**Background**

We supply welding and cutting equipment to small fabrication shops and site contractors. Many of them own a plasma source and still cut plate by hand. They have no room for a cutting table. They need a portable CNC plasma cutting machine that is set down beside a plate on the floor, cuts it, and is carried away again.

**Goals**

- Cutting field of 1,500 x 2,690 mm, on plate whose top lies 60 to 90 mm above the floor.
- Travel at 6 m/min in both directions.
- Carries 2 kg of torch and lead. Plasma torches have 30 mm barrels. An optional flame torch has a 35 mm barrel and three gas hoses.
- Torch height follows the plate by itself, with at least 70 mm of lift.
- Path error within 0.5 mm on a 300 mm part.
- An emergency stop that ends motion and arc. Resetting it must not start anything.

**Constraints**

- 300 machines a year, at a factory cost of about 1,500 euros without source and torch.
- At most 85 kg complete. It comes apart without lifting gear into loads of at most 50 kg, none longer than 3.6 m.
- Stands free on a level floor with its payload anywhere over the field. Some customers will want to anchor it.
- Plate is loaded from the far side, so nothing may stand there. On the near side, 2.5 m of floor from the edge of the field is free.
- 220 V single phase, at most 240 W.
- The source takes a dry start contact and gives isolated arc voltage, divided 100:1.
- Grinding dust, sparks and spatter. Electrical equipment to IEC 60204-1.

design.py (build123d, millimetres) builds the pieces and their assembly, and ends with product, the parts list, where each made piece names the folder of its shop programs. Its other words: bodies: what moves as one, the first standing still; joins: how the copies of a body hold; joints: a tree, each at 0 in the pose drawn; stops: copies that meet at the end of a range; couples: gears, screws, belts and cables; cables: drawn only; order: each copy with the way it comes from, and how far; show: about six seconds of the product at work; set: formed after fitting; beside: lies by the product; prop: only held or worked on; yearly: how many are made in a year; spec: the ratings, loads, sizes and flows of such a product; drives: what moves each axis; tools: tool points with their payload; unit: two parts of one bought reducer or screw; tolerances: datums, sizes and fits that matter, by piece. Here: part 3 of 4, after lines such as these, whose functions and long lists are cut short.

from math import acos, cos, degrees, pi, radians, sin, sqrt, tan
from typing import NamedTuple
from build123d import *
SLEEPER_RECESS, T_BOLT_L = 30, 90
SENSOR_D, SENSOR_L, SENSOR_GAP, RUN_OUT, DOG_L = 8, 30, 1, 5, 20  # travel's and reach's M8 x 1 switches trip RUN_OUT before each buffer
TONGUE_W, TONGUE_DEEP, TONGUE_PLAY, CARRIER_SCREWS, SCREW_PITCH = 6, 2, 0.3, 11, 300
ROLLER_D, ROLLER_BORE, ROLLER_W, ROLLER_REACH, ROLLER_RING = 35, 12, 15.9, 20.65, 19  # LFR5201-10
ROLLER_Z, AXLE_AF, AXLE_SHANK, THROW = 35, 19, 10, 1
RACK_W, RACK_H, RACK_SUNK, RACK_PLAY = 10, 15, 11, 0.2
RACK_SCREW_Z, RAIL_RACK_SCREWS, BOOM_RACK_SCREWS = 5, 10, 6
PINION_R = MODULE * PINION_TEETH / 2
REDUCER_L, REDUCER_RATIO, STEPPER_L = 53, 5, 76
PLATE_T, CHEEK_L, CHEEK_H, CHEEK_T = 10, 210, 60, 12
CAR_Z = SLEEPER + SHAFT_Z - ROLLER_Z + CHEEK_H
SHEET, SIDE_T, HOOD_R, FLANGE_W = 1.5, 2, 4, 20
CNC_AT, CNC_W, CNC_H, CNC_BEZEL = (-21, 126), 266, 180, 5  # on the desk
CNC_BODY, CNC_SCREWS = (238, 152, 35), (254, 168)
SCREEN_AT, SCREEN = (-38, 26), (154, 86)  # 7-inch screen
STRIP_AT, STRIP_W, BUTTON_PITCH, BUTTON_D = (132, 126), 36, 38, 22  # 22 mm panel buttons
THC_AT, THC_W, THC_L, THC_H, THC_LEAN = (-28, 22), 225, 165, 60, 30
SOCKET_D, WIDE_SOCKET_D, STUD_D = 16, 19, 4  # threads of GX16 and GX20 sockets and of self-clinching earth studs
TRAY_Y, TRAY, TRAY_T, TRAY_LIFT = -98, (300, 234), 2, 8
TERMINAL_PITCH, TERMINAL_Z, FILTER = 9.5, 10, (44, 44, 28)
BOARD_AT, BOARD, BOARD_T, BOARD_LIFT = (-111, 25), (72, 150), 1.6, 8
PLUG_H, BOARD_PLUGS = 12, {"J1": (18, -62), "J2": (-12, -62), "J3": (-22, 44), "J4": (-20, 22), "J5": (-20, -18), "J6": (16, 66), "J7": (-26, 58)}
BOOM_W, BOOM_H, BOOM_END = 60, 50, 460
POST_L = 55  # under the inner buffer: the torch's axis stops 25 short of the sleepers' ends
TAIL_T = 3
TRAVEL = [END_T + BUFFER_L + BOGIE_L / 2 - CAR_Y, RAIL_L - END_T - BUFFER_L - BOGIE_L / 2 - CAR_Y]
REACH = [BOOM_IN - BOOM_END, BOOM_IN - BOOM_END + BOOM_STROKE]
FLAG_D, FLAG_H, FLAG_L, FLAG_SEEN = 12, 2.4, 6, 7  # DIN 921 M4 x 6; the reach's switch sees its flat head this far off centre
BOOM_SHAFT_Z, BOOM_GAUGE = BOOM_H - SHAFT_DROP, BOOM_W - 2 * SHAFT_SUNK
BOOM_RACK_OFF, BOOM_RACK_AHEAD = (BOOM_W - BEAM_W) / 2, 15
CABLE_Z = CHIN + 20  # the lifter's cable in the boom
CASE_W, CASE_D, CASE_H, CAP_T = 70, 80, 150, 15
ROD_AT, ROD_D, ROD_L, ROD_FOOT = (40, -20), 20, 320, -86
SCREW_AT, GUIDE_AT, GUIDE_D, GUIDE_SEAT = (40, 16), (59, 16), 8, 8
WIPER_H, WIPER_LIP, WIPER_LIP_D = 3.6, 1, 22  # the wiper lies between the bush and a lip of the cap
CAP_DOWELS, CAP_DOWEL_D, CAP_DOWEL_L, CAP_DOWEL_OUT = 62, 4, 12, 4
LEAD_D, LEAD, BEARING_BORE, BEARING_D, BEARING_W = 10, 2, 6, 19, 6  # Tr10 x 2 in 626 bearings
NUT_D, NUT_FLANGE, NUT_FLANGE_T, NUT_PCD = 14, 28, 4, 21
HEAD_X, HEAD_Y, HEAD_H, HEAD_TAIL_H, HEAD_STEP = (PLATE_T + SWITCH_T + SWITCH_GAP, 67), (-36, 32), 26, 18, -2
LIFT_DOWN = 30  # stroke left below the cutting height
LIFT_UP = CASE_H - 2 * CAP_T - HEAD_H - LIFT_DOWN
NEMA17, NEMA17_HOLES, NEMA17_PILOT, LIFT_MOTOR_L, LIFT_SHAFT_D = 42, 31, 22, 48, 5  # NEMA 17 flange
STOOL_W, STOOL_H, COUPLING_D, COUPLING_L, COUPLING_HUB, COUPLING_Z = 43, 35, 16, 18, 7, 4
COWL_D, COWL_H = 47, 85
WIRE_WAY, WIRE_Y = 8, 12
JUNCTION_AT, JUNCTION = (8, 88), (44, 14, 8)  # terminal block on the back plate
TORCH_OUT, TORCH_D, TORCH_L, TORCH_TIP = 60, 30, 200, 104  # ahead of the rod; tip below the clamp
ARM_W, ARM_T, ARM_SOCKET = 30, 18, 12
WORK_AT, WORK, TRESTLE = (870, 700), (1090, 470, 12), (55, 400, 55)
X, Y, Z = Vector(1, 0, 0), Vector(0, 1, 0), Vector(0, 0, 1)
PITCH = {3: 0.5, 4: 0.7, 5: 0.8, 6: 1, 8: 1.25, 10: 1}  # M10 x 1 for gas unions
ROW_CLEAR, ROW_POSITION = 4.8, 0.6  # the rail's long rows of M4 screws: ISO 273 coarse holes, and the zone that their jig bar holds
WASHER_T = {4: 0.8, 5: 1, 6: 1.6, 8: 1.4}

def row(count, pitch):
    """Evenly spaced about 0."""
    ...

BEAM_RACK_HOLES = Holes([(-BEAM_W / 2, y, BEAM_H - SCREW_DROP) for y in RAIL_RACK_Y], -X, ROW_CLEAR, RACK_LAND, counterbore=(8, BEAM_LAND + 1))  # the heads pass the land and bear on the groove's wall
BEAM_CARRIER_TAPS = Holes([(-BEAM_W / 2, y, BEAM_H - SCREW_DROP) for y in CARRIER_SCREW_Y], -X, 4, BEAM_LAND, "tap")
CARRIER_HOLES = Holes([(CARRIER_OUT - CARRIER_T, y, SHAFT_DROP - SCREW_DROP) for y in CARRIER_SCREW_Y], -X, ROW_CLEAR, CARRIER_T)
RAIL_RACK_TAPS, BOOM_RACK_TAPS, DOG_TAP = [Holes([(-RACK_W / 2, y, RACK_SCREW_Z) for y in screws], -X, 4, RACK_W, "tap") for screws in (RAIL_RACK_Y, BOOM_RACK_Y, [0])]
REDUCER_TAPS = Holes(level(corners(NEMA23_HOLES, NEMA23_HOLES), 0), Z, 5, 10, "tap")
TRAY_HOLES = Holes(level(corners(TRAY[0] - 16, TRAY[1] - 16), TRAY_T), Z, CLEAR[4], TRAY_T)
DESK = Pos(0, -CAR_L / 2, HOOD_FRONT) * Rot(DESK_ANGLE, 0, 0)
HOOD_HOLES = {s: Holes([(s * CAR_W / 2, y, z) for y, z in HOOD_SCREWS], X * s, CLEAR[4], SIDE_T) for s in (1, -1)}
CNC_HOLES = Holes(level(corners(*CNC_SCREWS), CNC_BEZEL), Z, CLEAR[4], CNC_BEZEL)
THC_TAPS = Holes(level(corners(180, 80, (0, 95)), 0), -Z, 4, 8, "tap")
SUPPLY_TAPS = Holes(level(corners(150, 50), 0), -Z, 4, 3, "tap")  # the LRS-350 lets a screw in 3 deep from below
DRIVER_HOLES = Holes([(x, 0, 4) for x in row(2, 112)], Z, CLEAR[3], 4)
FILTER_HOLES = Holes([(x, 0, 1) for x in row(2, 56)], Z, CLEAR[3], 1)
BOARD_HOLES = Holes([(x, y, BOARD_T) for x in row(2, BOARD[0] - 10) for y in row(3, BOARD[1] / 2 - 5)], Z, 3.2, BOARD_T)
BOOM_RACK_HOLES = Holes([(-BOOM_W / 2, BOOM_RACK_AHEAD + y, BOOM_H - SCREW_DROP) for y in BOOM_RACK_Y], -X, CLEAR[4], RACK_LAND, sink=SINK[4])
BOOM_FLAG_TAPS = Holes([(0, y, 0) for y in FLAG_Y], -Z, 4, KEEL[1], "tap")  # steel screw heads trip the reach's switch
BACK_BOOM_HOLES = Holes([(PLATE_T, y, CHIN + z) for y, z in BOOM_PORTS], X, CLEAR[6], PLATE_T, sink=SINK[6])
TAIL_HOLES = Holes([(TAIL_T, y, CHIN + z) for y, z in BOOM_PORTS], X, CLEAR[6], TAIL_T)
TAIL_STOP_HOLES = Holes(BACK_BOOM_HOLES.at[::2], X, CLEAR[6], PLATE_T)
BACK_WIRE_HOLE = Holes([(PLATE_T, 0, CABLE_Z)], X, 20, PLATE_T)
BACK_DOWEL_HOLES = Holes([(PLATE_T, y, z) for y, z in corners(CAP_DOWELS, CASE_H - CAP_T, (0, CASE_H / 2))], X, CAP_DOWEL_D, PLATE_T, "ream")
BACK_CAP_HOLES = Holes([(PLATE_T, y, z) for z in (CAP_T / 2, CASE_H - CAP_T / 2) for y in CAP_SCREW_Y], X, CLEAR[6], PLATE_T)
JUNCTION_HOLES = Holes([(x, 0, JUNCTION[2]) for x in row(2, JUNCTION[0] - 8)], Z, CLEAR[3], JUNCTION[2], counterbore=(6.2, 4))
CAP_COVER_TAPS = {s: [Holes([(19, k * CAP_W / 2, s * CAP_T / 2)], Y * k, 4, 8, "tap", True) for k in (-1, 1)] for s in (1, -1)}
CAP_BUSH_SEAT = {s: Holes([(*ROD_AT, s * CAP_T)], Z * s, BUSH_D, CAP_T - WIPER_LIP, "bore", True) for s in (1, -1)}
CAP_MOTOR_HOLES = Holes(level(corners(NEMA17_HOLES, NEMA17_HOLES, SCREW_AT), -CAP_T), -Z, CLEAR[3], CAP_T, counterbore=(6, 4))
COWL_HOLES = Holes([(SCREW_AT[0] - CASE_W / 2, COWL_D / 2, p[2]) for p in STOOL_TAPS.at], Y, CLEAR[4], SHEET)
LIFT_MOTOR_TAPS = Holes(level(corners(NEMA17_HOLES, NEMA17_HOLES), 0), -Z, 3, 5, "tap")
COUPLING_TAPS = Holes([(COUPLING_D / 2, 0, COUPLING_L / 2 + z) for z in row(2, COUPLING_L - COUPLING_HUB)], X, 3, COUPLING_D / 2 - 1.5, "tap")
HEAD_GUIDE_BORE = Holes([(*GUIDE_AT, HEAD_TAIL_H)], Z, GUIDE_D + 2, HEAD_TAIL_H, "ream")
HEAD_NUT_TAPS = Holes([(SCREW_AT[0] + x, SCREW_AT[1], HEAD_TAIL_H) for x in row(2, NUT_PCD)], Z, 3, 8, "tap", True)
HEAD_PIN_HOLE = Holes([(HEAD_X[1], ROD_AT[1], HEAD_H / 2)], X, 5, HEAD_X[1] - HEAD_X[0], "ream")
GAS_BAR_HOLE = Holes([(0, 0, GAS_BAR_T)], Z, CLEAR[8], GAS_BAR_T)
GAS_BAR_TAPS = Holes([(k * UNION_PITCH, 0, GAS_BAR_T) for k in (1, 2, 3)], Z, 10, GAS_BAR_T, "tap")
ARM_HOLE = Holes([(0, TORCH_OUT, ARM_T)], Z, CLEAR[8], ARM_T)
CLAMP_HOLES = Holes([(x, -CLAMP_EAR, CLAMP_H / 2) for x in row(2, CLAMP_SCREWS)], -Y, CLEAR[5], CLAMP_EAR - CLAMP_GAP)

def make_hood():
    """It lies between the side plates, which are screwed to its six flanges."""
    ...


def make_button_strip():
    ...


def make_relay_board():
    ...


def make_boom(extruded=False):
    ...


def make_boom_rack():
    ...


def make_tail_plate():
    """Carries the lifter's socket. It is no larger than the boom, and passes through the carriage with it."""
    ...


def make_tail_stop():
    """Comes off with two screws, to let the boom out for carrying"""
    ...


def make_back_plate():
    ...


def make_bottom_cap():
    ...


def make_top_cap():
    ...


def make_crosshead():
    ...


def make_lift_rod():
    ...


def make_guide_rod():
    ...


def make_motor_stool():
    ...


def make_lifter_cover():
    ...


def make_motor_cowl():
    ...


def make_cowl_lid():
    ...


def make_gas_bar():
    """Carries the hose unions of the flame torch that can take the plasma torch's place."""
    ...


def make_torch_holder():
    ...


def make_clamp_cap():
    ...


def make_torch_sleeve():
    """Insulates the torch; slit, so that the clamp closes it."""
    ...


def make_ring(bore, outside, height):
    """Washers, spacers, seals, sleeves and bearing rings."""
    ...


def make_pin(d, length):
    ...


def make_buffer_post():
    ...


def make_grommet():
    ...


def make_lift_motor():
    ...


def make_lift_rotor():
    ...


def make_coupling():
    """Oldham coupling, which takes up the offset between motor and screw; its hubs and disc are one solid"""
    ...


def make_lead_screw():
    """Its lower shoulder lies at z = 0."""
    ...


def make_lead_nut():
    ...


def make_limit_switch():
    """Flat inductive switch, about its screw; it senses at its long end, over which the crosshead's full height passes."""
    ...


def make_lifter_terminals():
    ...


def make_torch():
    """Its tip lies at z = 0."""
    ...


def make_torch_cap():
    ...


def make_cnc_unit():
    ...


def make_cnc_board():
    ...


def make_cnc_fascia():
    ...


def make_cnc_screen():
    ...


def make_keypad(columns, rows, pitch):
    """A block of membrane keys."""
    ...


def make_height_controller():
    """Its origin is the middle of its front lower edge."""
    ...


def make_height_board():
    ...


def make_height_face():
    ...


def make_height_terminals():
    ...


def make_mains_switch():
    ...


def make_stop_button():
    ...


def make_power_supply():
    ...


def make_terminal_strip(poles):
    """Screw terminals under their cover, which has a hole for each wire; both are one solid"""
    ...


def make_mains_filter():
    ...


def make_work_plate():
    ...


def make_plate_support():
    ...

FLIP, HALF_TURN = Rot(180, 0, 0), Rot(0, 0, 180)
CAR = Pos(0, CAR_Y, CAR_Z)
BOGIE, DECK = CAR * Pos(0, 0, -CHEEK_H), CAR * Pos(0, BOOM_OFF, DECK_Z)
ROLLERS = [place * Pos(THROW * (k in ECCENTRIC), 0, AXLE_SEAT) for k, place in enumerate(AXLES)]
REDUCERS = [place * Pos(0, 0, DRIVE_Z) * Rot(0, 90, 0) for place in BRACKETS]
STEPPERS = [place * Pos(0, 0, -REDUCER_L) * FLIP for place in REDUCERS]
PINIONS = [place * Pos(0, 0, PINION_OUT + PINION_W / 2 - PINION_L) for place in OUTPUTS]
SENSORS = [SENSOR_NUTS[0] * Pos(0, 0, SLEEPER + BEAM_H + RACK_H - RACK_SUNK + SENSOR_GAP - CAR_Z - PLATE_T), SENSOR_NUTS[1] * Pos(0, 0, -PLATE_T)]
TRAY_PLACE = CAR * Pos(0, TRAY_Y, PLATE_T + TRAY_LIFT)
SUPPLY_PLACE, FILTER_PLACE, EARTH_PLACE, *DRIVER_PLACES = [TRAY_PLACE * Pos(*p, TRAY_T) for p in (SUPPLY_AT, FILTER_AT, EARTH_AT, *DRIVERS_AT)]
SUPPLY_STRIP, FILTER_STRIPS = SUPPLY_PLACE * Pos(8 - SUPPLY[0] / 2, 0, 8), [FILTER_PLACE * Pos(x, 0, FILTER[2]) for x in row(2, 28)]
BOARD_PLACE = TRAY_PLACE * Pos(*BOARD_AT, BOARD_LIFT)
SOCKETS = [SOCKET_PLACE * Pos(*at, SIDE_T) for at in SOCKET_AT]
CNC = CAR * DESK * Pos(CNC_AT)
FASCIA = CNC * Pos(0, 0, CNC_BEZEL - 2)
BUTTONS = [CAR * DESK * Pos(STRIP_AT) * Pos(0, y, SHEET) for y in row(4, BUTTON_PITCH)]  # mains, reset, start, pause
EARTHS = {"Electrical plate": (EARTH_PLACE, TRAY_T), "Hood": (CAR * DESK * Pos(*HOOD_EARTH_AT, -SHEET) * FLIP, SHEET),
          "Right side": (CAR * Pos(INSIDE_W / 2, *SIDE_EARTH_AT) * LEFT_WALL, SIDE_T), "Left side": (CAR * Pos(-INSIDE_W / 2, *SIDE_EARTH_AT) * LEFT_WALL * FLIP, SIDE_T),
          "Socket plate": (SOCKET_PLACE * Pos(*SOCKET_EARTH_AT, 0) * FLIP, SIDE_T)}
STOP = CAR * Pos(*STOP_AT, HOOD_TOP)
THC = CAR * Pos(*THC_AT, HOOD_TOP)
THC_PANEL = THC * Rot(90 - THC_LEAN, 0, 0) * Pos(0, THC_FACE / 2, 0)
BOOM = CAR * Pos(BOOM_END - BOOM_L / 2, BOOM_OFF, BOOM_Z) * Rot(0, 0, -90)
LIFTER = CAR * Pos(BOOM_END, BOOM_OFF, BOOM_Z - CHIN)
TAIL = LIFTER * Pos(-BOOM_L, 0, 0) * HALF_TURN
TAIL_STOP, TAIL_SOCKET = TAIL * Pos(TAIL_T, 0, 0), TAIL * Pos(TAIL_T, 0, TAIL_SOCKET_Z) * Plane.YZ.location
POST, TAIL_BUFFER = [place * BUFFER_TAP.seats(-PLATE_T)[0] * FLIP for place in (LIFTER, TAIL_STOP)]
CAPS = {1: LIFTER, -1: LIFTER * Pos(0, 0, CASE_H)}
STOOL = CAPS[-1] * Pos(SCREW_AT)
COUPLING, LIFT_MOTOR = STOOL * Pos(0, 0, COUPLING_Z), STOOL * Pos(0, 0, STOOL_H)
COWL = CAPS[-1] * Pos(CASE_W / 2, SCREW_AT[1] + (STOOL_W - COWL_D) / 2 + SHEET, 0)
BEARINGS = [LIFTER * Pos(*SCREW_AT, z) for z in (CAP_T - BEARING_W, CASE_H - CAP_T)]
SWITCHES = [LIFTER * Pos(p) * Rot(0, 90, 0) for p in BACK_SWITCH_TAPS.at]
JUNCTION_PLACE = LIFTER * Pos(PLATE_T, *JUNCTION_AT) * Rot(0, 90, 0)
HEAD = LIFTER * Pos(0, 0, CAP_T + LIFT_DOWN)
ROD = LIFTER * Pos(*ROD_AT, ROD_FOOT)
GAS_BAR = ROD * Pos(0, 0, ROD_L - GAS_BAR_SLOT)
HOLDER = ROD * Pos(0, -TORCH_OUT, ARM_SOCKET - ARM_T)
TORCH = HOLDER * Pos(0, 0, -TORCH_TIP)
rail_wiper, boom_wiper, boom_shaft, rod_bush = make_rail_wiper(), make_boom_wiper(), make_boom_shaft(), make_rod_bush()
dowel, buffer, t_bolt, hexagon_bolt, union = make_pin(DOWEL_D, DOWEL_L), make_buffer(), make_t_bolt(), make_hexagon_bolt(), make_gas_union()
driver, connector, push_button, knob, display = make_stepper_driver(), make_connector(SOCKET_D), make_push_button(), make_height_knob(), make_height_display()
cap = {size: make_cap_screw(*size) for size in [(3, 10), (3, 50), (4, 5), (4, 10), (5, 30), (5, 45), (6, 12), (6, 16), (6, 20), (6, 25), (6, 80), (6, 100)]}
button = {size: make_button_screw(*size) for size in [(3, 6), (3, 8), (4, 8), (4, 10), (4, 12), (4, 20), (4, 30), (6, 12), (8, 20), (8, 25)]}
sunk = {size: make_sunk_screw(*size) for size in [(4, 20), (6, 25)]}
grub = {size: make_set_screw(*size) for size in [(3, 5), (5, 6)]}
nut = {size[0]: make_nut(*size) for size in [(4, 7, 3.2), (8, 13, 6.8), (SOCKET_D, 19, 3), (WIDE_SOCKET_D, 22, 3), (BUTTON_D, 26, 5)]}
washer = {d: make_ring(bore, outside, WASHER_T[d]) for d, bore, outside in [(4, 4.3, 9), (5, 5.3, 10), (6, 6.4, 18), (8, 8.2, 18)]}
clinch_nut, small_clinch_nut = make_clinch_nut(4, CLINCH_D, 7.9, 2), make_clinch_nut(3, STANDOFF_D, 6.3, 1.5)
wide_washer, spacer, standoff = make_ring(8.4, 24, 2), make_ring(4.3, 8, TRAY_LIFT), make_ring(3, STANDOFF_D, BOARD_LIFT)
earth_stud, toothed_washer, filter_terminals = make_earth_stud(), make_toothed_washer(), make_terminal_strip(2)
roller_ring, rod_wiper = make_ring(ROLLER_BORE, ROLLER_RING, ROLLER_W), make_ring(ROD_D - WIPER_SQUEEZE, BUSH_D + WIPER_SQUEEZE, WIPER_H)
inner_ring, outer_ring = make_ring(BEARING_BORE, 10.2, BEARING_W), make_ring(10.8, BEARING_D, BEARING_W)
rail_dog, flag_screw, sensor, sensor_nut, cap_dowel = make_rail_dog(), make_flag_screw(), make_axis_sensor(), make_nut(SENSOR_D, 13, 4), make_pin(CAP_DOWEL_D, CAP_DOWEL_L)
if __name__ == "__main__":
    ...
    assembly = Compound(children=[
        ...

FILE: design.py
        *[TRAY_PLACE * seat * button[4, 20] for seat in TRAY_HOLES.seats()],  # Spacer screw
        SUPPLY_PLACE * make_power_supply(),  # Power supply-1
        SUPPLY_STRIP * make_terminal_strip(9),  # Supply terminals-1
        *[SUPPLY_PLACE * seat * washer[4] for seat in SUPPLY_TAPS.seats(TRAY_T)],  # Supply washer
        *[SUPPLY_PLACE * seat * cap[4, 5] for seat in SUPPLY_TAPS.seats(TRAY_T + WASHER_T[4])],  # Supply screw
        *[place * driver for place in DRIVER_PLACES],  # Stepper driver
        *[place * seat * button[3, 8] for place in DRIVER_PLACES for seat in DRIVER_HOLES.seats()],  # Driver screw
        FILTER_PLACE * make_mains_filter(),  # Mains filter-1
        *[place * filter_terminals for place in FILTER_STRIPS],  # Filter terminals
        *[FILTER_PLACE * seat * button[3, 6] for seat in FILTER_HOLES.seats()],  # Filter screw
        BOARD_PLACE * make_relay_board(),  # Relay board-1
        *[BOARD_PLACE * seat * standoff for seat in BOARD_HOLES.seats(-BOARD_T - BOARD_LIFT)],  # Standoff
        *[BOARD_PLACE * seat * button[3, 6] for seat in BOARD_HOLES.seats()],  # Board screw
        *[place * Pos(0, 0, -wall) * earth_stud for place, wall in EARTHS.values()],  # Earth stud
        *[place * toothed_washer for place, _ in EARTHS.values()],  # Toothed washer
        *[place * Pos(0, 0, WASHER_T[4]) * nut[4] for place, _ in EARTHS.values()],  # Earth nut

        CAR * make_hood(),  # Hood-1
        *[CAR * seat * FLIP * clinch_nut for holes in HOOD_HOLES.values() for seat in holes.seats(-SHEET - SIDE_T)],  # Hood clinch nut
        *[CAR * seat * button[4, 8] for holes in HOOD_HOLES.values() for seat in holes.seats()],  # Hood screw
        CNC * make_cnc_unit(),  # CNC unit-1
        CNC * Pos(0, 0, -22) * make_cnc_board(),  # CNC board-1
        FASCIA * make_cnc_fascia(),  # CNC fascia-1
        FASCIA * Pos(SCREEN_AT) * make_cnc_screen(),  # CNC screen-1
        FASCIA * Pos(SCREEN_AT[0], -48, 1.5) * make_keypad(8, 2, (19, 22)),  # CNC function keys-1
        FASCIA * Pos(82, 0, 1.5) * make_keypad(4, 8, (17, 17.5)),  # CNC keypad-1
        *[CNC * seat * FLIP * clinch_nut for seat in CNC_HOLES.seats(-CNC_BEZEL - SHEET)],  # Hood clinch nut
        *[CNC * seat * button[4, 10] for seat in CNC_HOLES.seats()],  # CNC screw
        CAR * DESK * Pos(STRIP_AT) * make_button_strip(),  # Button strip-1
        BUTTONS[0] * make_mains_switch(),  # Mains switch-1
        BUTTONS[1] * push_button,  # Reset button-1
        BUTTONS[2] * push_button,  # Start button-1
        BUTTONS[3] * push_button,  # Pause button-1
        STOP * make_stop_button(),  # Stop button-1
        *[place * Pos(0, 0, -2 * SHEET) * FLIP * nut[BUTTON_D] for place in BUTTONS],  # Button nut

        STOP * Pos(0, 0, -SHEET) * FLIP * nut[BUTTON_D],  # Button nut-5
        THC * make_height_controller(),  # Height controller-1
        THC * Pos(0, 100, 18) * make_height_board(),  # Height board-1
        THC_PANEL * make_height_face(),  # Height face-1
        *[THC_PANEL * Pos(x, 14, 1.5) * display for x in (-72, 76)],  # Height display
        *[THC_PANEL * Pos(x, y, 1.5) * knob for x, y in ((-32, 12), (0, -15), (36, 12))],  # Height knob
        THC * Pos(0, THC_L, 28) * make_height_terminals(),  # Height terminals-1
        *[THC * seat * button[4, 8] for seat in THC_TAPS.seats(SHEET)],  # Height controller screw

        BOOM * make_boom(),  # Boom-1
        *[BOOM * Pos(x, 0, BOOM_SHAFT_Z) * boom_shaft for x in row(2, -BOOM_GAUGE)],  # Boom shaft
        BOOM * Pos(-BOOM_RACK_OFF, BOOM_RACK_AHEAD, BOOM_H - RACK_SUNK) * make_boom_rack(),  # Boom rack-1
        *[BOOM * seat * sunk[4, 20] for seat in BOOM_RACK_HOLES.seats(-0.1)],  # Boom rack screw
        *[BOOM * seat * flag_screw for seat in BOOM_FLAG_TAPS.seats()],  # Flag screw
        TAIL * make_tail_plate(),  # Tail plate-1
        *[TAIL * seat * cap[6, 16] for seat in TAIL_HOLES.seats()[1::2]],  # Tail screw
        TAIL_SOCKET * connector,  # Boom connector-1
        TAIL_SOCKET * Pos(0, 0, -TAIL_T) * FLIP * nut[SOCKET_D],  # Socket nut-7
        TAIL_STOP * make_tail_stop(),  # Tail stop-1
        *[TAIL_STOP * seat * cap[6, 25] for seat in TAIL_STOP_HOLES.seats()],  # Tail stop screw
        POST * make_buffer_post(),  # Buffer post-1
        *[place * buffer for place in (POST * Pos(0, 0, POST_L), TAIL_BUFFER)],  # Boom buffer

        LIFTER * make_back_plate(),  # Back plate-1
        *[LIFTER * seat * sunk[6, 25] for seat in BACK_BOOM_HOLES.seats(-0.1)],  # Back plate screw
        CAPS[1] * make_bottom_cap(),  # Bottom cap-1
        CAPS[-1] * make_top_cap(),  # Top cap-1
        *[LIFTER * seat * FLIP * cap[6, 20] for seat in BACK_CAP_HOLES.seats(-PLATE_T)],  # Cap screw
        *[LIFTER * seat * cap_dowel for seat in BACK_DOWEL_HOLES.seats(CAP_DOWEL_OUT - CAP_DOWEL_L)],  # Cap dowel
        *[CAPS[s] * seat * FLIP * rod_bush for s in CAPS for seat in CAP_BUSH_SEAT[s].seats()],  # Rod bush
        *[CAPS[s] * seat * rod_wiper for s in CAPS for seat in CAP_BUSH_SEAT[s].seats(WIPER_LIP - CAP_T)],  # Rod wiper
        *[place * outer_ring for place in BEARINGS],  # Bearing outer ring
        *[place * inner_ring for place in BEARINGS],  # Bearing inner ring
        LIFTER * Pos(*GUIDE_AT, CAP_T - GUIDE_SEAT) * make_guide_rod(),  # Guide rod-1
        LIFTER * Pos(*SCREW_AT, CAP_T) * make_lead_screw(),  # Lead screw-1
        *[place * make_limit_switch() for place in SWITCHES],  # Limit switch
        *[place * Pos(0, 0, 4) * cap[3, 10] for place in SWITCHES],  # Switch screw
        JUNCTION_PLACE * make_lifter_terminals(),  # Lifter terminals-1
        *[JUNCTION_PLACE * seat * cap[3, 10] for seat in JUNCTION_HOLES.seats(-JUNCTION_HOLES.counterbore[1])],  # Terminal screw
        LIFTER * BACK_WIRE_HOLE.seats(-PLATE_T)[0] * make_grommet(),  # Grommet-1
        STOOL * make_motor_stool(),  # Motor stool-1
        COUPLING * make_coupling(),  # Coupling-1
        *[COUPLING * seat * Pos(0, 0, (d - COUPLING_D) / 2 + 4.5) * grub[3, 5] for seat, d in zip(COUPLING_TAPS.seats(), (BEARING_BORE, LIFT_SHAFT_D))],  # Coupling set screw
        LIFT_MOTOR * make_lift_motor(),  # Lift motor-1
        LIFT_MOTOR * make_lift_rotor(),  # Lift rotor-1
        *[CAPS[-1] * seat * cap[3, 50] for seat in CAP_MOTOR_HOLES.seats(-CAP_MOTOR_HOLES.counterbore[1])],  # Lift motor screw
        COWL * make_motor_cowl(),  # Motor cowl-1
        COWL * Pos(0, 0, COWL_H) * make_cowl_lid(),  # Cowl lid-1
        *[COWL * seat * button[4, 8] for seat in COWL_HOLES.seats()],  # Cowl screw
        LIFTER * make_lifter_cover(),  # Lifter cover-1
        *[CAPS[s] * seat * button[4, 8] for s in CAPS for taps in CAP_COVER_TAPS[s] for seat in taps.seats(SHEET)],  # Cover screw

        HEAD * make_crosshead(),  # Crosshead-1
        HEAD * Pos(*GUIDE_AT, HEAD_TAIL_H - 15) * make_ring(GUIDE_D + 0.06, HEAD_GUIDE_BORE.d, 15),  # Guide bush-1
        HEAD * Pos(*SCREW_AT, HEAD_TAIL_H) * make_lead_nut(),  # Lead nut-1
        *[HEAD * seat * cap[3, 10] for seat in HEAD_NUT_TAPS.seats(NUT_FLANGE_T)],  # Flange screw
        HEAD * HEAD_PIN_HOLE.seats(-4)[0] * FLIP * make_pin(5, 40),  # Crosshead pin-1
        ROD * make_lift_rod(),  # Lift rod-1
        GAS_BAR * make_gas_bar(),  # Gas bar-1
        GAS_BAR * GAS_BAR_HOLE.seats()[0] * button[8, 20],  # Gas bar screw-1
        *[GAS_BAR * seat * union for seat in GAS_BAR_TAPS.seats()],  # Gas union
        HOLDER * make_torch_holder(),  # Torch holder-1
        HOLDER * ARM_HOLE.seats(-ARM_T)[0] * FLIP * button[8, 20],  # Holder screw-1
        HOLDER * make_clamp_cap(),  # Clamp cap-1
        *[HOLDER * seat * cap[5, 30] for seat in CLAMP_HOLES.seats()],  # Clamp screw
        HOLDER * make_torch_sleeve(),  # Torch sleeve-1
        TORCH * make_torch(),  # Torch-1
        TORCH * make_torch_cap(),  # Torch cap-1

        Pos(*WORK_AT, TRESTLE[2]) * make_work_plate(),  # Work plate-1
        *[Pos(WORK_AT) * Pos(x, 0, 0) * make_plate_support() for x in row(2, 500)],  # Plate support
    ])


# ================================================================ product
def made(folder, material, finish):
    return {"folder": folder, "material": material, "finish": finish}


def unit(name, finish, grams, *threads, **more):
    return {"bought": name, "finish": finish, "grams": grams, **({"threads": list(threads)} if threads else {}), **more}


def thread(male, d, pitch, z0, z1):
    return {"male": male, "d": d, "pitch": pitch, "from": [0, 0, z0], "to": [0, 0, z1]}


def tapped(*patterns):
    return [{"male": False, "d": h.d, "pitch": h.pitch, "from": list(p), "to": list(Vector(p) - h.out * h.depth)} for h in patterns for p in h.at]


def long_rows(*patterns):
    return {"features": [{"at": list(Vector(p) - h.out * (h.depth - 1)), "d": h.d, "position": ROW_POSITION} for h in patterns for p in h.at]}


def each(piece, first, last=None, step=1):
    """Copies 1 to first, or first to last."""
    return [f"{piece}-{k}" for k in (range(1, first + 1) if last is None else range(first, last + 1, step))]


def one(*pieces):
    return [f"{piece}-1" for piece in pieces]


def spot(place, *point):
    """A point of that place in the product's frame."""
    return (place * Pos(*point)).position if point else place.position


def z_of(place):
    return place.z_axis.direction


def put(copies, way=None, travel=40):
    step = {"put": [copies] if isinstance(copies, str) else copies}
    return step if way is None else {**step, "from": list(way), "travel": travel}


def group(name, *steps):
    return {"group": name, "steps": list(steps)}


def hinge(name, on, place):
    return {"name": name, "type": "hinge", "on": on, "moves": name, "at": list(spot(place)), "axis": list(z_of(place))}


def cable(d, finish, *legs):
    """Each leg is a body, a place on it, and points there, each with its heading."""
    through = [[body, list(spot(place, *point)), list((spot(place, *heading) - spot(place)).normalized())] for body, place, *points in legs for point, heading in points]
    return {"d": d, "finish": finish, "through": through}


def wire(d, colour, start, *way):
    """A wire inside the console, from a terminal over points of the carriage to a terminal; a terminal is a place whose z leads out."""
    *between, end = way
    return cable(d, f"{colour} plastic", ("carriage", start, ((0, 0, 0), Z)), ("carriage", CAR, *between), ("carriage", end, ((0, 0, 0), -Z)))


def roller_steps(plate, k):
    """Four axles with their rollers on the bogie plate (k = 0) or the deck (1)."""
    four, two = (4 * k + 1, 4 * k + 4), (2 * k + 1, 2 * k + 2)
    return [put(plate), put(each("Fixed axle", *two) + each("Eccentric axle", *two), Z), put(each("Axle washer", *four), -Z), put(each("Axle nut", *four), -Z),
            *[put(list(rings), Z) for rings in zip(each("Roller inner ring", *four), each("Roller", *four))], put(each("Roller washer", *four), Z), put(each("Roller screw", *four), Z)]


def drive_steps(name, k):
    """A geared stepper with its bracket and pinion is lowered into mesh; the reducer's bolts are drawn tight once the backlash is set."""
    along = z_of(REDUCERS[k - 1])
    return [group(name, put(f"Motor bracket-{k}"), put([f"{part}-{k}" for part in ("Reducer", "Reducer output", "Stepper", "Stepper rotor")], -along, 60),
                  *[put(each(piece, 4 * k - 3, 4 * k), along) for piece in ("Reducer washer", "Reducer screw")], put(f"Pinion-{k}", along), put(f"Pinion set screw-{k}", PINIONS[k - 1].y_axis.direction)),
            put(f"@{name}", Z, 200), put(each("Bracket screw", 2 * k - 1, 2 * k), Z, 200)]


def carrier_steps(k, inward):
    return [group(f"guide {k}", put(f"Shaft carrier-{k}"), put(f"Rail shaft-{k}", inward)), put(f"@guide {k}", inward),
            put(each("Carrier screw", CARRIER_SCREWS * (k - 1) + 1, CARRIER_SCREWS * k), inward)]


def cheek_steps(k):
    return [group(f"dowelled cheek {k}", put(f"Cheek-{k}"), put(each("Dowel", 3 * k - 2, 3 * k - 1), -Z), put(f"Dowel-{3 * k}", Z)), put(f"@dowelled cheek {k}", Z, 100)]


def earth_steps(k, inward):
    return [put(f"Earth stud-{k}", -inward), put(f"Toothed washer-{k}", inward, 15), put(f"Earth nut-{k}", inward, 15)]


def side_steps(plate, k, inward):
    """Earth stud and the boom's wiper on the right (k = 0) or the left side plate (1)."""
    return [put(plate), *earth_steps(k + 3, inward), put(f"Boom wiper-{k + 1}", inward),
            put(each("Boom wiper screw", 2 * k + 1, 2 * k + 2), -inward), put(each("Wiper washer", 2 * k + 5, 2 * k + 6), inward), put(each("Wiper nut", 2 * k + 1, 2 * k + 2), inward)]


def cap_steps(cap_name, k, inward):
    return [put(cap_name), put(f"Rod wiper-{k}", inward), put(f"Rod bush-{k}", inward)]


EXTRUDED, MACHINED, SHEET_STEEL, SHAFTING = "aluminium 6063-T6", "aluminium 6061-T6", "steel DC01", "hardened shaft steel"
BLACK, CHARCOAL, SLATE, ORANGE = "#17181c paint", "#2b2c30 paint", "dark grey anodised aluminium", "#f8602c paint"
SLEEVE = "#f8602c plastic"  # glass fibre under silicone rubber, 2 mm thick, over each floor cable
GEARED = "NEMA 23 stepper motor 1.8 N m 3 A with 5:1 planetary reducer, keyed 14 mm shaft"
LIFT_STEPPER = "NEMA 17 stepper motor 0.5 N m 1.8 A, shaft 5 x 20 with flat"
LEAD_SET = "lead screw Tr10 x 2 with machined ends and bronze flange nut"
TRACK_ROLLER = "track roller bearing LFR5201-10 2RS"
CNC_NAME = "CNC cutting controller with 7-inch screen, keypad and USB, 24 V 12 W"
THC_NAME = "arc-voltage torch height controller with stepper driver, 24 V 3 A"
SUPPLY_NAME, FILTER_NAME = "switching power supply LRS-350-24, 230 V in, 24 V 14.6 A out, with terminal cover", "mains filter 250 V 6 A, covered terminals"
TORCH_NAME = "plasma machine torch, 30 mm barrel, with its lead"
GUARD_NAME = "fan filter guard 60 x 60 with clip-on grille and open-cell mat"
DESK_UP = z_of(DESK)
SOCKET_PIECES = ["Controller connector", "Lifter connector", "Plasma connector", "Mains connector", "Fuse holder", "Controller power connector", "Divider connector"]

# Terminals
INSIDE = [place * Pos(0, 0, -13) * FLIP for place in (*SOCKETS, TAIL_SOCKET)]
OUTSIDE = [place * Pos(0, 0, 42) for place in (*SOCKETS, TAIL_SOCKET)]
TRAY_LUG, HOOD_LUG, RIGHT_LUG, LEFT_LUG, INLET_LUG = [place * Pos(0, 0, 10) for place, _ in EARTHS.values()]  # ring lugs lie under the nuts
FUSE_TAGS = SOCKETS[4] * Pos(0, 0, -30) * FLIP
SENSOR_TAGS = [place * Pos(0, 0, SENSOR_L) for place in SENSORS]
BUTTON_TAGS = [place * Pos(0, 0, -40) * FLIP for place in (*BUTTONS, STOP)]
SUPPLY_TAGS = [SUPPLY_STRIP * Pos(0, y, TERMINAL_Z) for y in row(9, TERMINAL_PITCH)]  # L, N, earth, three 0 V, three 24 V
FILTER_TAGS = [strip * Pos(0, y, TERMINAL_Z) for strip in FILTER_STRIPS for y in row(2, TERMINAL_PITCH)]  # line L, N; load L, N
DRIVER_SIGNAL, DRIVER_POWER, DRIVER_MOTOR = [[place * Pos(x, 8, 76) for place in DRIVER_PLACES] for x in (-28, 19, 36)]
# the torch lead's way over the desk
LEAD_WAY = [((293, -68, 172), (-0.85, -0.52, 0.05)), ((165, -185, 198), (-0.85, -0.45, 0.05)), ((20, -200, 200), (-1, 0, 0.12)), ((-80, -202, 228), (-0.85, 0, 0.52)),
            ((-294, -235, 420), (-0.73, -0.12, 0.67)), ((-492, -265, 588), (-0.85, -0.1, 0.5)), ((-620, -275, 606), (-1, -0.05, -0.1))]


def board_plug(name, x=0):
    return BOARD_PLACE * Pos(*BOARD_PLUGS[name], BOARD_T + PLUG_H) * Pos(x, 0, 0)


def lifter_terminal(end, y):
    """A leg of cable that runs into the block's upper (1) or lower end (-1)."""
    return "boom", LIFTER, ((PLATE_T + JUNCTION[2] / 2, y, JUNCTION_AT[1] + end * JUNCTION[0] / 2), Z * -end)


def cnc_plug(x, y):
    return CNC * Pos(x, y, -CNC_BODY[2]) * FLIP


product = {
    "name": "Portable CNC plasma cutting machine",
    "yearly": 300,
    "pieces": {
        "Rail beam": made("rail_beam", EXTRUDED, "aluminium"),  # anodised by the extruder, in full lengths
        "Shaft carrier": {**made("shaft_carrier", EXTRUDED, BLACK), "set": True},
        "Rail shaft": made("rail_shaft", SHAFTING, "steel"),
        "Rail rack": made("rail_rack", "steel C45", "dark steel"),
        "Rail dog": made("rail_dog", "steel C45", "zinc steel"),
        "Rung": made("rung", EXTRUDED, "aluminium"),
        "End plate": made("end_plate", MACHINED, "aluminium"),
        "Sleeper": made("sleeper", "oak", "oak"),  # bolted on, since the bare rail would tip at full reach
        "Foot": made("foot", "steel C45", "zinc steel"),
        "End cladding": made("end_cladding", "galvanised steel DX51D", "zinc steel"),
        "Bogie plate": made("bogie_plate", MACHINED, SLATE),
        "Base plate": made("base_plate", MACHINED, SLATE),
        "Boom deck": made("boom_deck", MACHINED, "aluminium"),
        "Cheek": made("cheek", MACHINED, SLATE),
        "Fixed axle": made("fixed_axle", "alloy steel 42CrMo4", "blackened steel"),
        "Eccentric axle": made("eccentric_axle", "alloy steel 42CrMo4", "blackened steel"),
        "Motor bracket": made("motor_bracket", "mild steel S235", "zinc steel"),
        "Pinion": made("pinion", "steel C45", "blackened steel"),
        "Rail wiper": made("rail_wiper", "felt", "black felt"),
        "Boom wiper": made("boom_wiper", "felt", "black felt"),
        "Right side": made("right_side", "aluminium 5052-H32", CHARCOAL),
        "Left side": made("left_side", "aluminium 5052-H32", CHARCOAL),  # printed outside, above the sockets, with the sign to keep clear of the floor that the tail sweeps
        "Hood": made("hood", SHEET_STEEL, ORANGE),
        "Socket plate": made("socket_plate", SHEET_STEEL, "zinc steel"),
        "Button strip": made("button_strip", "acrylic", "#2b2c30 plastic"),
        "Electrical plate": made("electrical_plate", "galvanised steel DX51D", "zinc steel"),
        "Relay board": made("relay_board", "FR4", "green plastic"),
        "Boom": {**made("boom", EXTRUDED, "aluminium"), "set": True},
        "Boom shaft": made("boom_shaft", SHAFTING, "steel"),
        "Boom rack": made("boom_rack", "steel C45", "dark steel"),
        "Tail plate": made("tail_plate", "mild steel S235", "zinc steel"),
        "Tail stop": made("tail_stop", MACHINED, "aluminium"),
        "Back plate": made("back_plate", MACHINED, "black anodised aluminium"),
        "Bottom cap": made("bottom_cap", MACHINED, "black anodised aluminium"),
        "Top cap": made("top_cap", MACHINED, "black anodised aluminium"),
        "Rod bush": made("rod_bush", "phosphor bronze", "bronze"),
        "Guide rod": made("guide_rod", SHAFTING, "steel"),
        "Motor stool": made("motor_stool", MACHINED, "aluminium"),
        "Motor cowl": made("motor_cowl", EXTRUDED, BLACK),
        "Cowl lid": made("cowl_lid", "aluminium 5052-H32", BLACK),
        "Lifter cover": made("lifter_cover", "aluminium 5052-H32", BLACK),
        "Crosshead": made("crosshead", "steel C45", "blackened steel"),
        "Lift rod": made("lift_rod", "steel C45", "steel"),  # piston rod 20 f7, bought ground and hard-chromed but not hardened
        "Gas bar": made("gas_bar", MACHINED, "black anodised aluminium"),
        "Torch holder": made("torch_holder", MACHINED, "aluminium"),
        "Clamp cap": made("clamp_cap", MACHINED, "aluminium"),
        "Torch sleeve": made("torch_sleeve", "phenolic laminate", "#4a2c1c plastic"),

        "Reducer": unit(GEARED, "aluminium", 520, *tapped(REDUCER_TAPS)),
        "Reducer output": unit(GEARED, "steel", 260),
        "Stepper": unit(GEARED, BLACK, 750),
        "Stepper rotor": unit(GEARED, "steel", 320),
        "Roller": unit(TRACK_ROLLER, "steel", 50),
        "Roller inner ring": unit(TRACK_ROLLER, "steel", 20),
        "Lift motor": unit(LIFT_STEPPER, BLACK, 270, *tapped(LIFT_MOTOR_TAPS)),
        "Lift rotor": unit(LIFT_STEPPER, "steel", 90),
        "Coupling": unit("Oldham coupling 16 x 18, bores 5 and 6, 0.7 N m", "aluminium", 7, *tapped(COUPLING_TAPS)),
        "Lead screw": unit(LEAD_SET, "steel", 70),
        "Lead nut": unit(LEAD_SET, "bronze", 30),
        "Bearing outer ring": {"bought": "BEARING 626"},
        "Bearing inner ring": {"bought": "BEARING 626"},
        "Guide bush": unit("wrapped plain bush 8 x 10 x 15, PTFE lined", "bronze", 3),
        "Rod wiper": unit("rod wiper ring for a groove 20 x 26 x 4", "black rubber", 1, material="rubber NBR"),
        **{name: unit("rubber buffer 20 x 25 with steel stud M6 x 10", "black rubber", 14, thread(True, 6, 1, 0, -10)) for name in ("Rail buffer", "Boom buffer")},
        "Gas union": unit("brass hose union M10 x 1", "brass", 20, thread(True, 10, 1, 0, -10)),
        "Buffer post": unit("hexagon steel spacer M6 x 55, male and female", "zinc steel", 36, thread(True, 6, 1, 0, -10), thread(False, 6, 1, POST_L, POST_L - 12)),
        "Torch": unit(TORCH_NAME, "black plastic", 400),
        "Torch cap": unit(TORCH_NAME, "copper", 45),
        "Limit switch": unit("flat inductive proximity sensor 8 x 8 x 23, range 2.5 mm, NPN, 24 V", "black plastic", 12),
        "Axis sensor": unit("inductive proximity sensor M8 x 1 x 30, flush, range 2 mm, NPN normally closed, 24 V", "chrome", 15, thread(True, SENSOR_D, 1, SENSOR_L, 0)),
        "Lifter terminals": unit("terminal block, 10 poles, 6 A", "green plastic", 10),
        "Grommet": unit("push-in cable grommet with collar, for a 20 mm hole", "black rubber", 1, material="rubber NBR"),
        "CNC unit": unit(CNC_NAME, "#7d868d paint", 950),
        "CNC board": unit(CNC_NAME, "green plastic", 200),
        "CNC fascia": unit(CNC_NAME, "#9fb0bc plastic", 45),
        "CNC screen": unit(CNC_NAME, "#e4eef2 plastic", 130),
        "CNC function keys": unit(CNC_NAME, "#b9d0e2 plastic", 10),
        "CNC keypad": unit(CNC_NAME, "#d8dfe2 plastic", 15),
        "Height controller": unit(THC_NAME, BLACK, 700, *tapped(THC_TAPS)),
        "Height board": unit(THC_NAME, "green plastic", 180),
        "Height face": unit(THC_NAME, "#aab6c0 plastic", 50),
        "Height display": unit(THC_NAME, "#9fd3da plastic", 5),
        "Height knob": unit(THC_NAME, "black plastic", 4),
        "Height terminals": unit(THC_NAME, "green plastic", 35),
        "Power supply": unit(SUPPLY_NAME, "aluminium", 730, *tapped(SUPPLY_TAPS)),
        "Supply terminals": unit(SUPPLY_NAME, "black plastic", 30),
        "Stepper driver": unit("stepper driver DM542, 24 V, 4.2 A peak", BLACK, 280),
        "Mains filter": unit(FILTER_NAME, "zinc steel", 80),
        "Filter terminals": unit(FILTER_NAME, "black plastic", 6),
        "Fan": unit("fan 60 x 60 x 15, 24 V 2 W", "black plastic", 45),
        "Fan filter": unit(GUARD_NAME, "black plastic", 14),
        "Filter mat": unit(GUARD_NAME, "black felt", 1),
        "Controller connector": unit("GX20 keyed connector, 15 pins 5 A, socket and plug with cord grip", "chrome", 42, thread(True, WIDE_SOCKET_D, 1, 0, -9)),
        **{f"{name} connector": unit(f"GX16 keyed connector, {pins} pins 5 A, socket and plug with cord grip", "chrome", 28, thread(True, SOCKET_D, 1, 0, -9))
           for name, pins in (("Lifter", 9), ("Boom", 9), ("Plasma", 2), ("Controller power", 6), ("Divider", 7))},
        "Wide socket nut": unit("panel nut M19 x 1", "chrome", 4, thread(False, WIDE_SOCKET_D, 1, 0, 3)),
        "Mains connector": unit("GX16 keyed mains connector, 3 pins 250 V 7 A, socket and plug with cord grip", "chrome", 28, thread(True, SOCKET_D, 1, 0, -9)),
        "Fuse holder": unit("panel fuse holder with fuse 250 V T4 A", "black plastic", 12, thread(True, SOCKET_D, 1, 0, -9)),
        "Socket nut": unit("panel nut M16 x 1", "chrome", 3, thread(False, SOCKET_D, 1, 0, 3)),
        "Mains switch": unit("22 mm rotary mains switch 250 V 6 A", "#d5d8dc plastic", 35, thread(True, BUTTON_D, 1, 0, -16)),
        **{f"{name} button": unit(f"22 mm push button 24 V, {colour}", f"{colour} plastic", 30, thread(True, BUTTON_D, 1, 0, -16)) for name, colour in (("Reset", "white"), ("Start", "green"), ("Pause", "red"))},
        "Stop button": unit("22 mm latching emergency stop button, 60 mm mushroom, two normally closed contacts, 24 V", "#d8283c plastic", 70, thread(True, BUTTON_D, 1, 0, -16)),
        "Button nut": unit("panel nut M22 x 1", "black plastic", 2, thread(False, BUTTON_D, 1, 0, 5)),
        "Sleeper bolt": unit("T-bolt M8 x 90, stainless A2", "stainless steel", 42, thread(True, 8, 1.25, 30 - T_BOLT_L, -T_BOLT_L)),
        "Sleeper washer": unit("washer ISO 7093 M8, stainless A2", "stainless steel", 6),
        "Sleeper nut": {"bought": "ISO7040 M8", "finish": "stainless steel"},
        "Axle washer": unit("serrated conical lock washer NF E 25-511 M8", "zinc steel", 2),
        "Roller washer": unit("washer ISO 7093 M6", "zinc steel", 3),
        "Foot washer": unit("washer ISO 7093 M6", "zinc steel", 3),
        "Toothed washer": unit("toothed lock washer DIN 6798 M4", "zinc steel", 0.2),
        "Spacer": unit("steel spacer 4.3 x 8 x 8", "zinc steel", 2),
        "Flag screw": unit("slotted steel screw with large flat head, DIN 921 M4 x 6", "zinc steel", 2.6, thread(True, 4, PITCH[4], 0, -FLAG_L)),
        **{name: {"bought": size, "finish": "blackened steel"} for name, size in {
            "Carrier screw": "ISO7380 M4x10", "Side screw": "ISO7380 M4x12", "Cover screw": "ISO7380 M4x8", "Cowl screw": "ISO7380 M4x8", "Boom wiper screw": "ISO7380 M4x12",
            "Rail wiper screw": "ISO7380 M4x12", "Wiper washer": "ISO7089 M4", "Cap screw": "ISO4762 M6x20", "Hood screw": "ISO7380 M4x8"}.items()},
        **{name: {"bought": size} for size, names in {
            "ISO4762 M3x10": ["Switch screw", "Terminal screw", "Flange screw"], "ISO4762 M3x50": ["Lift motor screw"], "ISO4762 M5x30": ["Clamp screw"], "ISO4762 M5x45": ["Rung screw"],
            "ISO4762 M6x12": ["Bracket screw"], "ISO4762 M6x16": ["Tail screw"], "ISO4762 M6x25": ["Tail stop screw"], "ISO4762 M6x80": ["Cheek screw"], "ISO4762 M6x100": ["Foot screw"],
            "ISO7380 M3x6": ["Filter screw", "Board screw"], "ISO7380 M3x8": ["Driver screw"], "ISO4762 M4x5": ["Supply screw"], "ISO7089 M4": ["Supply washer"],
            "ISO7380 M4x8": ["Socket plate screw", "Height controller screw"], "ISO7380 M4x10": ["CNC screw"], "ISO7380 M4x20": ["Spacer screw"], "ISO7380 M4x30": ["Fan screw"],
            "ISO4017 M5x12": ["Reducer screw"], "ISO7380 M6x12": ["Roller screw"], "ISO7380 M8x20": ["Holder screw", "Gas bar screw"], "ISO7380 M8x25": ["End screw"],
            "ISO4762 M4x10": ["Rail rack screw", "Dog screw"], "ISO10642 M4x20": ["Boom rack screw"], "ISO10642 M6x25": ["Back plate screw"], "ISO4026 M3x5": ["Coupling set screw"], "ISO4026 M5x6": ["Pinion set screw"],
            "ISO4032 M4": ["Earth nut"], "ISO4032 M8": ["Axle nut"], "ISO10511 M4": ["Fan nut", "Wiper nut"], "ISO7089 M5": ["Reducer washer"],
            "ISO2338 5x40": ["Crosshead pin"], "ISO2338 6x16": ["Dowel"], "ISO2338 4x12": ["Cap dowel"], "ISO4035 M8x1": ["Sensor nut"],
            "CLINCH M3": ["Plate clinch nut"], "CLINCH M4": ["Side clinch nut", "Hood clinch nut"], "STANDOFF M3x8": ["Standoff"], "STUD M4x12": ["Earth stud"]}.items() for name in names},
        "Work plate": {"bought": "steel plate 12 mm, the work", "material": "mild steel S235", "finish": "#6c6a66 paint", "prop": True},
        "Plate support": {"bought": "offcut of steel tube under the work", "material": "mild steel S235", "finish": "#3f3832 paint", "prop": True},
    },
    "tolerances": {"Rail beam": long_rows(BEAM_RACK_HOLES, BEAM_CARRIER_TAPS), "Rail rack": long_rows(RAIL_RACK_TAPS), "Shaft carrier": long_rows(CARRIER_HOLES)},
    "bodies": {
        "rail": [],
        "carriage": one("Bogie plate", "Base plate", "Boom deck", "Right side", "Left side", "Fan", "Fan filter", "Filter mat", "Socket plate", *SOCKET_PIECES, "Wide socket nut", "Electrical plate", "Power supply",
                        "Mains filter", "Supply terminals", "Relay board", "Hood", "CNC unit", "CNC board", "CNC fascia", "CNC screen", "CNC function keys", "CNC keypad",
                        "Button strip", "Mains switch", "Reset button", "Start button", "Pause button", "Stop button", "Height controller", "Height board", "Height face", "Height terminals")
        + [copy for count, pieces in {
            2: ["Motor bracket", "Reducer", "Stepper", "Boom wiper", "Stepper driver", "Filter screw", "Filter terminals", "Height display", "Axis sensor", "Sensor nut"], 3: ["Height knob"],
            4: ["Cheek", "Fixed axle", "Eccentric axle", "Bracket screw", "Rail wiper", "Rail wiper screw", "Boom wiper screw", "Wiper nut", "Fan screw", "Fan nut", "Socket plate screw", "Spacer",
                "Spacer screw", "Supply screw", "Supply washer", "Driver screw", "Side clinch nut", "CNC screw", "Height controller screw"],
            5: ["Button nut", "Earth stud", "Toothed washer", "Earth nut"], 6: ["Plate clinch nut", "Standoff", "Board screw", "Socket nut"],
            8: ["Cheek screw", "Axle washer", "Axle nut", "Roller inner ring", "Roller washer", "Roller screw", "Reducer washer", "Reducer screw", "Wiper washer", "Side screw"],
            12: ["Hood screw", "Dowel"], 16: ["Hood clinch nut"]}.items() for piece in pieces for copy in each(piece, count)],
        "boom": one("Boom", "Boom rack", "Tail plate", "Tail stop", "Back plate", "Bottom cap", "Top cap", "Guide rod", "Motor stool", "Lift motor", "Motor cowl", "Cowl lid", "Lifter cover",
                    "Lifter terminals", "Grommet", "Boom connector", "Buffer post") + ["Socket nut-7"]
        + [copy for count, pieces in {
            2: ["Boom shaft", "Boom buffer", "Rod bush", "Rod wiper", "Bearing outer ring", "Limit switch", "Switch screw", "Terminal screw", "Cowl screw", "Tail screw", "Tail stop screw", "Flag screw"],
            4: ["Cap dowel", "Back plate screw", "Cap screw", "Lift motor screw", "Cover screw"], BOOM_RACK_SCREWS: ["Boom rack screw"]}.items() for piece in pieces for copy in each(piece, count)],
        "torch": one("Crosshead", "Guide bush", "Lead nut", "Crosshead pin", "Lift rod", "Gas bar", "Gas bar screw", "Torch holder", "Holder screw", "Clamp cap", "Torch sleeve", "Torch", "Torch cap")
        + each("Flange screw", 2) + each("Gas union", 3) + each("Clamp screw", 2),
        **{f"{axis} pinion": [f"Pinion-{k}", f"Pinion set screw-{k}", f"Reducer output-{k}"] for k, axis in ((1, "travel"), (2, "reach"))},
        "travel rotor": ["Stepper rotor-1"],
        "reach rotor": ["Stepper rotor-2"],
        "lift screw": one("Lead screw", "Coupling", "Lift rotor") + each("Coupling set screw", 2) + each("Bearing inner ring", 2),
        **{f"roller {k}": [f"Roller-{k}"] for k in range(1, 9)},
    },
    # clinch parts, dowels (m6), the pin and the wrapped bush have their catalogues' interference, and are drawn at their holes' size
    "joins": [
        *[[f"Rail shaft-{k}", f"Shaft carrier-{k}", "crimp"] for k in (1, 2)],  # each shaft is laid into its open seat, and the lips are rolled shut on it
        *[[shaft, "Boom-1", "crimp"] for shaft in each("Boom shaft", 2)],
        *[[copy, "Left side-1", "press"] for copy in each("Side clinch nut", 4)],
        *[[copy, "Hood-1", "press"] for copy in each("Hood clinch nut", 16)],
        *[[f"Earth stud-{k}", f"{sheet}-1", "press"] for k, sheet in enumerate(EARTHS, 1)],
        *[[copy, "Electrical plate-1", "press"] for copy in each("Standoff", 6) + each("Plate clinch nut", 6)],
        *[[f"{piece}-{k}", cap_name, "press"] for k, cap_name in ((1, "Bottom cap-1"), (2, "Top cap-1")) for piece in ("Rod bush", "Rod wiper")],
        ["Bearing inner ring-1", "Lead screw-1", "press"],
        ["Bearing outer ring-2", "Top cap-1", "press"],
        *[[f"Dowel-{k + 1}", f"Cheek-{k // 3 + 1}", "press"] for k in range(12)],
        *[[copy, "Back plate-1", "press"] for copy in each("Cap dowel", 4)],
        ["Cowl lid-1", "Motor cowl-1", "weld"],  # TIG, dressed flush before coating
        ["Grommet-1", "Back plate-1", "press"],
        ["Guide bush-1", "Crosshead-1", "press"],
        ["Crosshead pin-1", "Crosshead-1", "press"],
        ["Clamp cap-1", "Torch sleeve-1", "clamp"],
        ["Torch holder-1", "Torch sleeve-1", "clamp"],
        ["Torch sleeve-1", "Torch-1", "clamp"],
        *[["Work plate-1", support, "rests"] for support in each("Plate support", 2)],
    ],
    "joints": [
        {"name": "travel", "type": "slide", "on": "rail", "moves": "carriage", "at": list(spot(BOGIE, 0, 0, ROLLER_Z)), "axis": list(Y), "range": TRAVEL},
        {"name": "reach", "type": "slide", "on": "carriage", "moves": "boom", "at": list(spot(DECK, 0, 0, ROLLER_Z)), "axis": list(X), "range": REACH},
        {"name": "lift", "type": "slide", "on": "boom", "moves": "torch", "at": list(spot(LIFTER, *ROD_AT, CASE_H / 2)), "axis": list(Z), "range": [-LIFT_DOWN, LIFT_UP]},
        hinge("travel pinion", "carriage", REDUCERS[0]), hinge("travel rotor", "carriage", STEPPERS[0] * FLIP),
        hinge("reach pinion", "carriage", REDUCERS[1]), hinge("reach rotor", "carriage", STEPPERS[1] * FLIP),
        hinge("lift screw", "boom", BEARINGS[1]),
        *[hinge(f"roller {k}", "carriage", place * Pos(0, 0, ROLLER_W / 2)) for k, place in enumerate(ROLLERS, 1)],
    ],
    # The lift's lower stop is for thinner or lower work: on the plate as it lies, the torch touches at -5.
    "stops": [
        *[{"joint": "travel", "at": end, "between": [f"Cheek-{k}", f"Rail buffer-{k}"]} for k, end in enumerate(TRAVEL, 1)],
        {"joint": "reach", "at": REACH[0], "between": ["Boom buffer-1", "Right side-1"]},
        {"joint": "reach", "at": REACH[1], "between": ["Boom buffer-2", "Left side-1"]},
        {"joint": "lift", "at": -LIFT_DOWN, "between": ["Crosshead-1", "Bottom cap-1"]},
        {"joint": "lift", "at": LIFT_UP, "between": ["Crosshead-1", "Top cap-1"]},
    ],

    "couples": [
        {"follows": "travel pinion", "drive": "travel", "ratio": -degrees(1 / PINION_R), "between": ["Pinion-1", "Rail rack-1"]},
        {"follows": "reach pinion", "drive": "reach", "ratio": -degrees(1 / PINION_R), "between": ["Pinion-2", "Boom rack-1"]},
        *[{"follows": f"{axis} rotor", "drive": f"{axis} pinion", "ratio": REDUCER_RATIO, "between": [f"Stepper rotor-{k}", f"Reducer output-{k}"], "unit": True} for k, axis in ((1, "travel"), (2, "reach"))],
        {"follows": "lift screw", "drive": "lift", "ratio": -360 / LEAD, "between": ["Lead screw-1", "Lead nut-1"], "unit": True},
        *[{"follows": f"roller {2 * n + k}", "drive": axis, "between": [f"Roller-{2 * n + k}", shaft], "friction": True}
          for n, (axis, shaft) in enumerate(zip(("travel", "travel", "reach", "reach"), each("Rail shaft", 2) + each("Boom shaft", 2))) for k in (1, 2)],
    ],
    # travel and reach: 0.85 N m at cutting speed and 1.6 starting, x 5 x 0.9 on a 15 mm pitch radius; lift: 0.12 and 0.35 N m on a 2 mm lead, 28% efficient
    # asked: under 100 N to speed 40 kg up at 1 m/s2 against rollers and felt; 41 N to hold torch and payload, on a screw that locks itself (4 degrees of lead)
    "drives": [
        {"joint": "travel", "by": ["Stepper-1", "Stepper rotor-1"], "rated": 250, "peak": 480, "speed": 100},
        {"joint": "reach", "by": ["Stepper-2", "Stepper rotor-2"], "rated": 250, "peak": 480, "speed": 100},
        {"joint": "lift", "by": ["Lift motor-1", "Lift rotor-1"], "rated": 100, "peak": 300, "speed": 20},
    ],
    # at full reach with this payload, 97 N m tip and 226 N m hold about the feet's ends, on one sleeper alone; a hand of more than 100 N at the torch asks for the two floor anchors
    "tools": [{"on": "Torch-1", "at": list(spot(TORCH)), "payload_kg": 2}],
    # Mains, 220 V 1.2 A: cord > mains connector > fuse > mains switch > filter > power supply; neutral to the filter; earth to the socket plate's stud, and on to every other sheet and the supply.
    # 24 V, 14.6 A from the power supply to J1 of the relay board, fused at 10 A. Always on, behind a 2 A fuse: CNC 0.5 A at J3, the stop circuit, and at J7 the fan, 0.1 A, which blows filtered air in.
    # 24 V behind the 16 A relay K1, which closes after a precharge, 7 A at most: both DM542 drivers at J2 (2 A each, fused at 5 A), and the height controller at J5 (3 A, fused at 4 A).
    # Stop button, at J4: its first contact takes the supply off latch relay K3, drive relay K1 and arc relay K2. Its second, in series with a contact of K3, opens the CNC's stop input (J3),
    # so that the CNC halts its program, drops its arc and height outputs, and keeps the break point. Either contact alone ends motion and arc.
    # Reset button, at J4: fed through K1's resting contact, so that a welded K1 refuses it. It only gives the drives their supply back; nothing moves or fires until Start.
    # Travel and reach steppers, 3 A a phase: each by a four-core cable from its DM542 (4.2 A peak), which takes step and direction from the CNC. No brakes, no encoders.
    # Axis sensors, one each for travel and reach: by three cores to the CNC's inputs. Each is the limit at both ends, and the home that is sought after power-up or a stop.
    # Controller power connector, 6 cores of 0.75 mm2: 24 V and 0 V from J5, and the lift motor's four (1.8 A a phase).
    # Controller connector, 15 cores: lifter's limit switches 4; arc voltage 2 and its screen; plate found 2; from the CNC up, down, auto, touch-off, height found and their common.
    # Lifter connector > floor loop of 2 m > boom connector > hollow boom > lifter terminals, 9 cores: lift motor 4, limit switches 4, and earth to the back plate.
    # Start and pause buttons: CNC inputs. Plasma source, which has its own mains and air: K2's dry contact at J6, alone in the plasma connector.
    # The torch cap's touch wire, insulated for 15 kV, runs along the torch lead to the isolating divider at the source, so that nothing at the torch's potential enters the machine.
    # Divider connector, 7 pins, all isolated there: arc voltage 100:1 and its screen, and the plate-found contact, to the height controller; the arc-good contact to the CNC.
    # Wires to the hood and the side plates have a service loop of 300 mm, and are drawn short
    "cables": [
        # torch lead, with air and current, and the touch wire tied to it: they lie loose over the desk and slide there as the boom moves, but are drawn fast to the carriage
        cable(24, "black rubber", ("torch", TORCH, ((0, 0, TORCH_L), Z), ((-85, -22, TORCH_L + 92), (-0.92, -0.35, 0.12))), ("carriage", CAR, *LEAD_WAY)),
        cable(3, "black rubber", ("torch", TORCH, ((-11.5, 0, 16), -X), ((-20, 0, 36), Z), ((-34, 0, 80), Z), ((-34, 0, 165), Z), ((-60, -8, 190), (-0.9, -0.3, -0.3)), ((-136, -45, 158), (-0.9, -0.4, 0))),
              ("carriage", CAR, ((335, -45, 100), (-0.3, -0.2, 0.9)), ((286, -54, 170), (-0.8, -0.5, 0.3))), ("carriage", CAR * Pos(0, 15, 4), *LEAD_WAY[1:])),
        # mains cord, and the plasma source's start and divider cables, in their sleeves
        cable(12, SLEEVE, ("carriage", OUTSIDE[3], ((0, 0, 0), Z)), ("carriage", CAR, ((-300, -140, 0), (-0.2, 0, -1)), ((-450, -170, 7 - CAR_Z), (-1, -0.4, 0)), ((-900, -330, 7 - CAR_Z), (-1, -0.1, 0)))),
        cable(10, SLEEVE, ("carriage", OUTSIDE[2], ((0, 0, 0), Z)), ("carriage", CAR, ((-310, -85, 0), (-0.2, 0, -1)), ((-480, -100, 6 - CAR_Z), (-1, 0, 0)), ((-950, -220, 6 - CAR_Z), (-1, -0.4, 0)))),
        cable(10, SLEEVE, ("carriage", OUTSIDE[6], ((0, 0, 0), Z)), ("carriage", CAR, ((-280, -100, -10), (-0.2, -0.1, -1)), ((-450, -125, 6 - CAR_Z), (-1, -0.1, 0)), ((-940, -260, 6 - CAR_Z), (-1, -0.4, 0)))),
        # height controller: power and signals
        cable(8, "grey rubber", ("carriage", THC, ((-25, THC_L + 14, 28), Y), ((-90, THC_L + 58, 36), -X), ((-152, 130, 36), -Y)),
              ("carriage", CAR, ((-228, 45, 205), (-0.4, -0.6, -0.7)), ((-264, -10, 115), -Z)), ("carriage", OUTSIDE[5], ((0, 0, 0), -Z))),
        cable(7, "grey rubber", ("carriage", THC, ((-55, THC_L + 14, 28), Y), ((-95, THC_L + 40, 45), -X), ((-135, 130, 55), -Y)),
              ("carriage", CAR, ((-205, 40, 225), (-0.4, -0.6, -0.7)), ((-245, -15, 135), -Z)), ("carriage", OUTSIDE[0], ((0, 0, 0), -Z))),
        # lifter cable: a loop on the floor to the boom's socket, and from there through the boom
        cable(10, SLEEVE, ("carriage", OUTSIDE[1], ((0, 0, 0), Z)), ("carriage", CAR, ((-305, -45, 0), (-0.2, 0.1, -1)), ((-450, 20, 6 - CAR_Z), (-0.7, 0.7, 0))),
              ("boom", TAIL, ((20, -110, 6 - spot(TAIL).Z), (0.9, 0.4, 0)), ((135, -15, -90), Z)), ("boom", OUTSIDE[7], ((0, 0, 0), -Z))),
        cable(6, "black rubber", ("boom", INSIDE[7], ((0, 0, 0), Z)),
              ("boom", LIFTER, ((-40, 0, CABLE_Z - 5), X), ((-3, 1, CABLE_Z - 5), X), ((15, 5, CABLE_Z + 13), (0, 0.25, 1))), lifter_terminal(-1, JUNCTION_AT[0])),
        # in the lifter: motor and both limit switches
        cable(4, "black plastic", ("boom", LIFT_MOTOR, ((-NEMA17 / 2, WIRE_Y - SCREW_AT[1], 30), -X)),
              ("boom", LIFTER, ((6, WIRE_Y, CASE_H + 50), -Z), ((14, WIRE_Y, CASE_H), -Z)), lifter_terminal(1, WIRE_Y)),
        cable(3, "grey plastic", ("boom", SWITCHES[0], ((-4, -7, 4), -X)), ("boom", LIFTER, ((14, -6, CABLE_Z), (0, 0.25, 1))), lifter_terminal(-1, 3)),
        cable(3, "grey plastic", ("boom", SWITCHES[1], ((4, 4, 4), X)), lifter_terminal(1, 3)),
        # mains: live, neutral, earth
        wire(2.5, "brown", INSIDE[3] * Pos(3, 0, 0), ((-110, -155, 100), -Y), FUSE_TAGS * Pos(-2, 0, 0)),
        wire(2.5, "brown", FUSE_TAGS * Pos(2, 0, 0), ((-80, -163, 80), X), ((100, -155, 80), X), BUTTON_TAGS[0] * Pos(-4, 0, 0)),
        wire(2.5, "brown", BUTTON_TAGS[0] * Pos(4, 0, 0), ((100, -145, 72), -X), ((-15, -150, 92), -X), FILTER_TAGS[0]),
        wire(2.5, "blue", INSIDE[3] * Pos(-3, 0, 0), ((-75, -138, 90), (1, 0, -0.4)), FILTER_TAGS[1]),
        wire(2.5, "brown", FILTER_TAGS[2], ((-40, -122, 78), (-0.6, 0.8, 0)), SUPPLY_TAGS[0]),
        wire(2.5, "blue", FILTER_TAGS[3], ((-36, -108, 80), (-0.6, 0.8, 0)), SUPPLY_TAGS[1]),
        wire(2.5, "green", INSIDE[3] * Pos(0, 3, 0), ((-138, -125, 99), Y), INLET_LUG),
        wire(2.5, "green", INLET_LUG, ((-134, -150, 72), (0.1, -0.6, -0.8)), TRAY_LUG),
        wire(2.5, "green", INLET_LUG, ((-136, -110, 122), Z), LEFT_LUG),
        wire(2.5, "green", TRAY_LUG, ((-112, -158, 72), (0.6, 0.3, 0.7)), ((-72, -115, 88), (0.5, 0.8, -0.2)), SUPPLY_TAGS[2]),
        wire(2.5, "green", TRAY_LUG, ((-120, -166, 104), (0, -0.4, 0.9)), HOOD_LUG),
        wire(2.5, "green", TRAY_LUG, ((-85, -140, 132), X), ((60, -122, 142), X), RIGHT_LUG),
        # 24 V
        wire(3, "black", SUPPLY_TAGS[4], ((-76, -95, 68), (-0.4, -0.9, 0)), board_plug("J1", 2.5)),
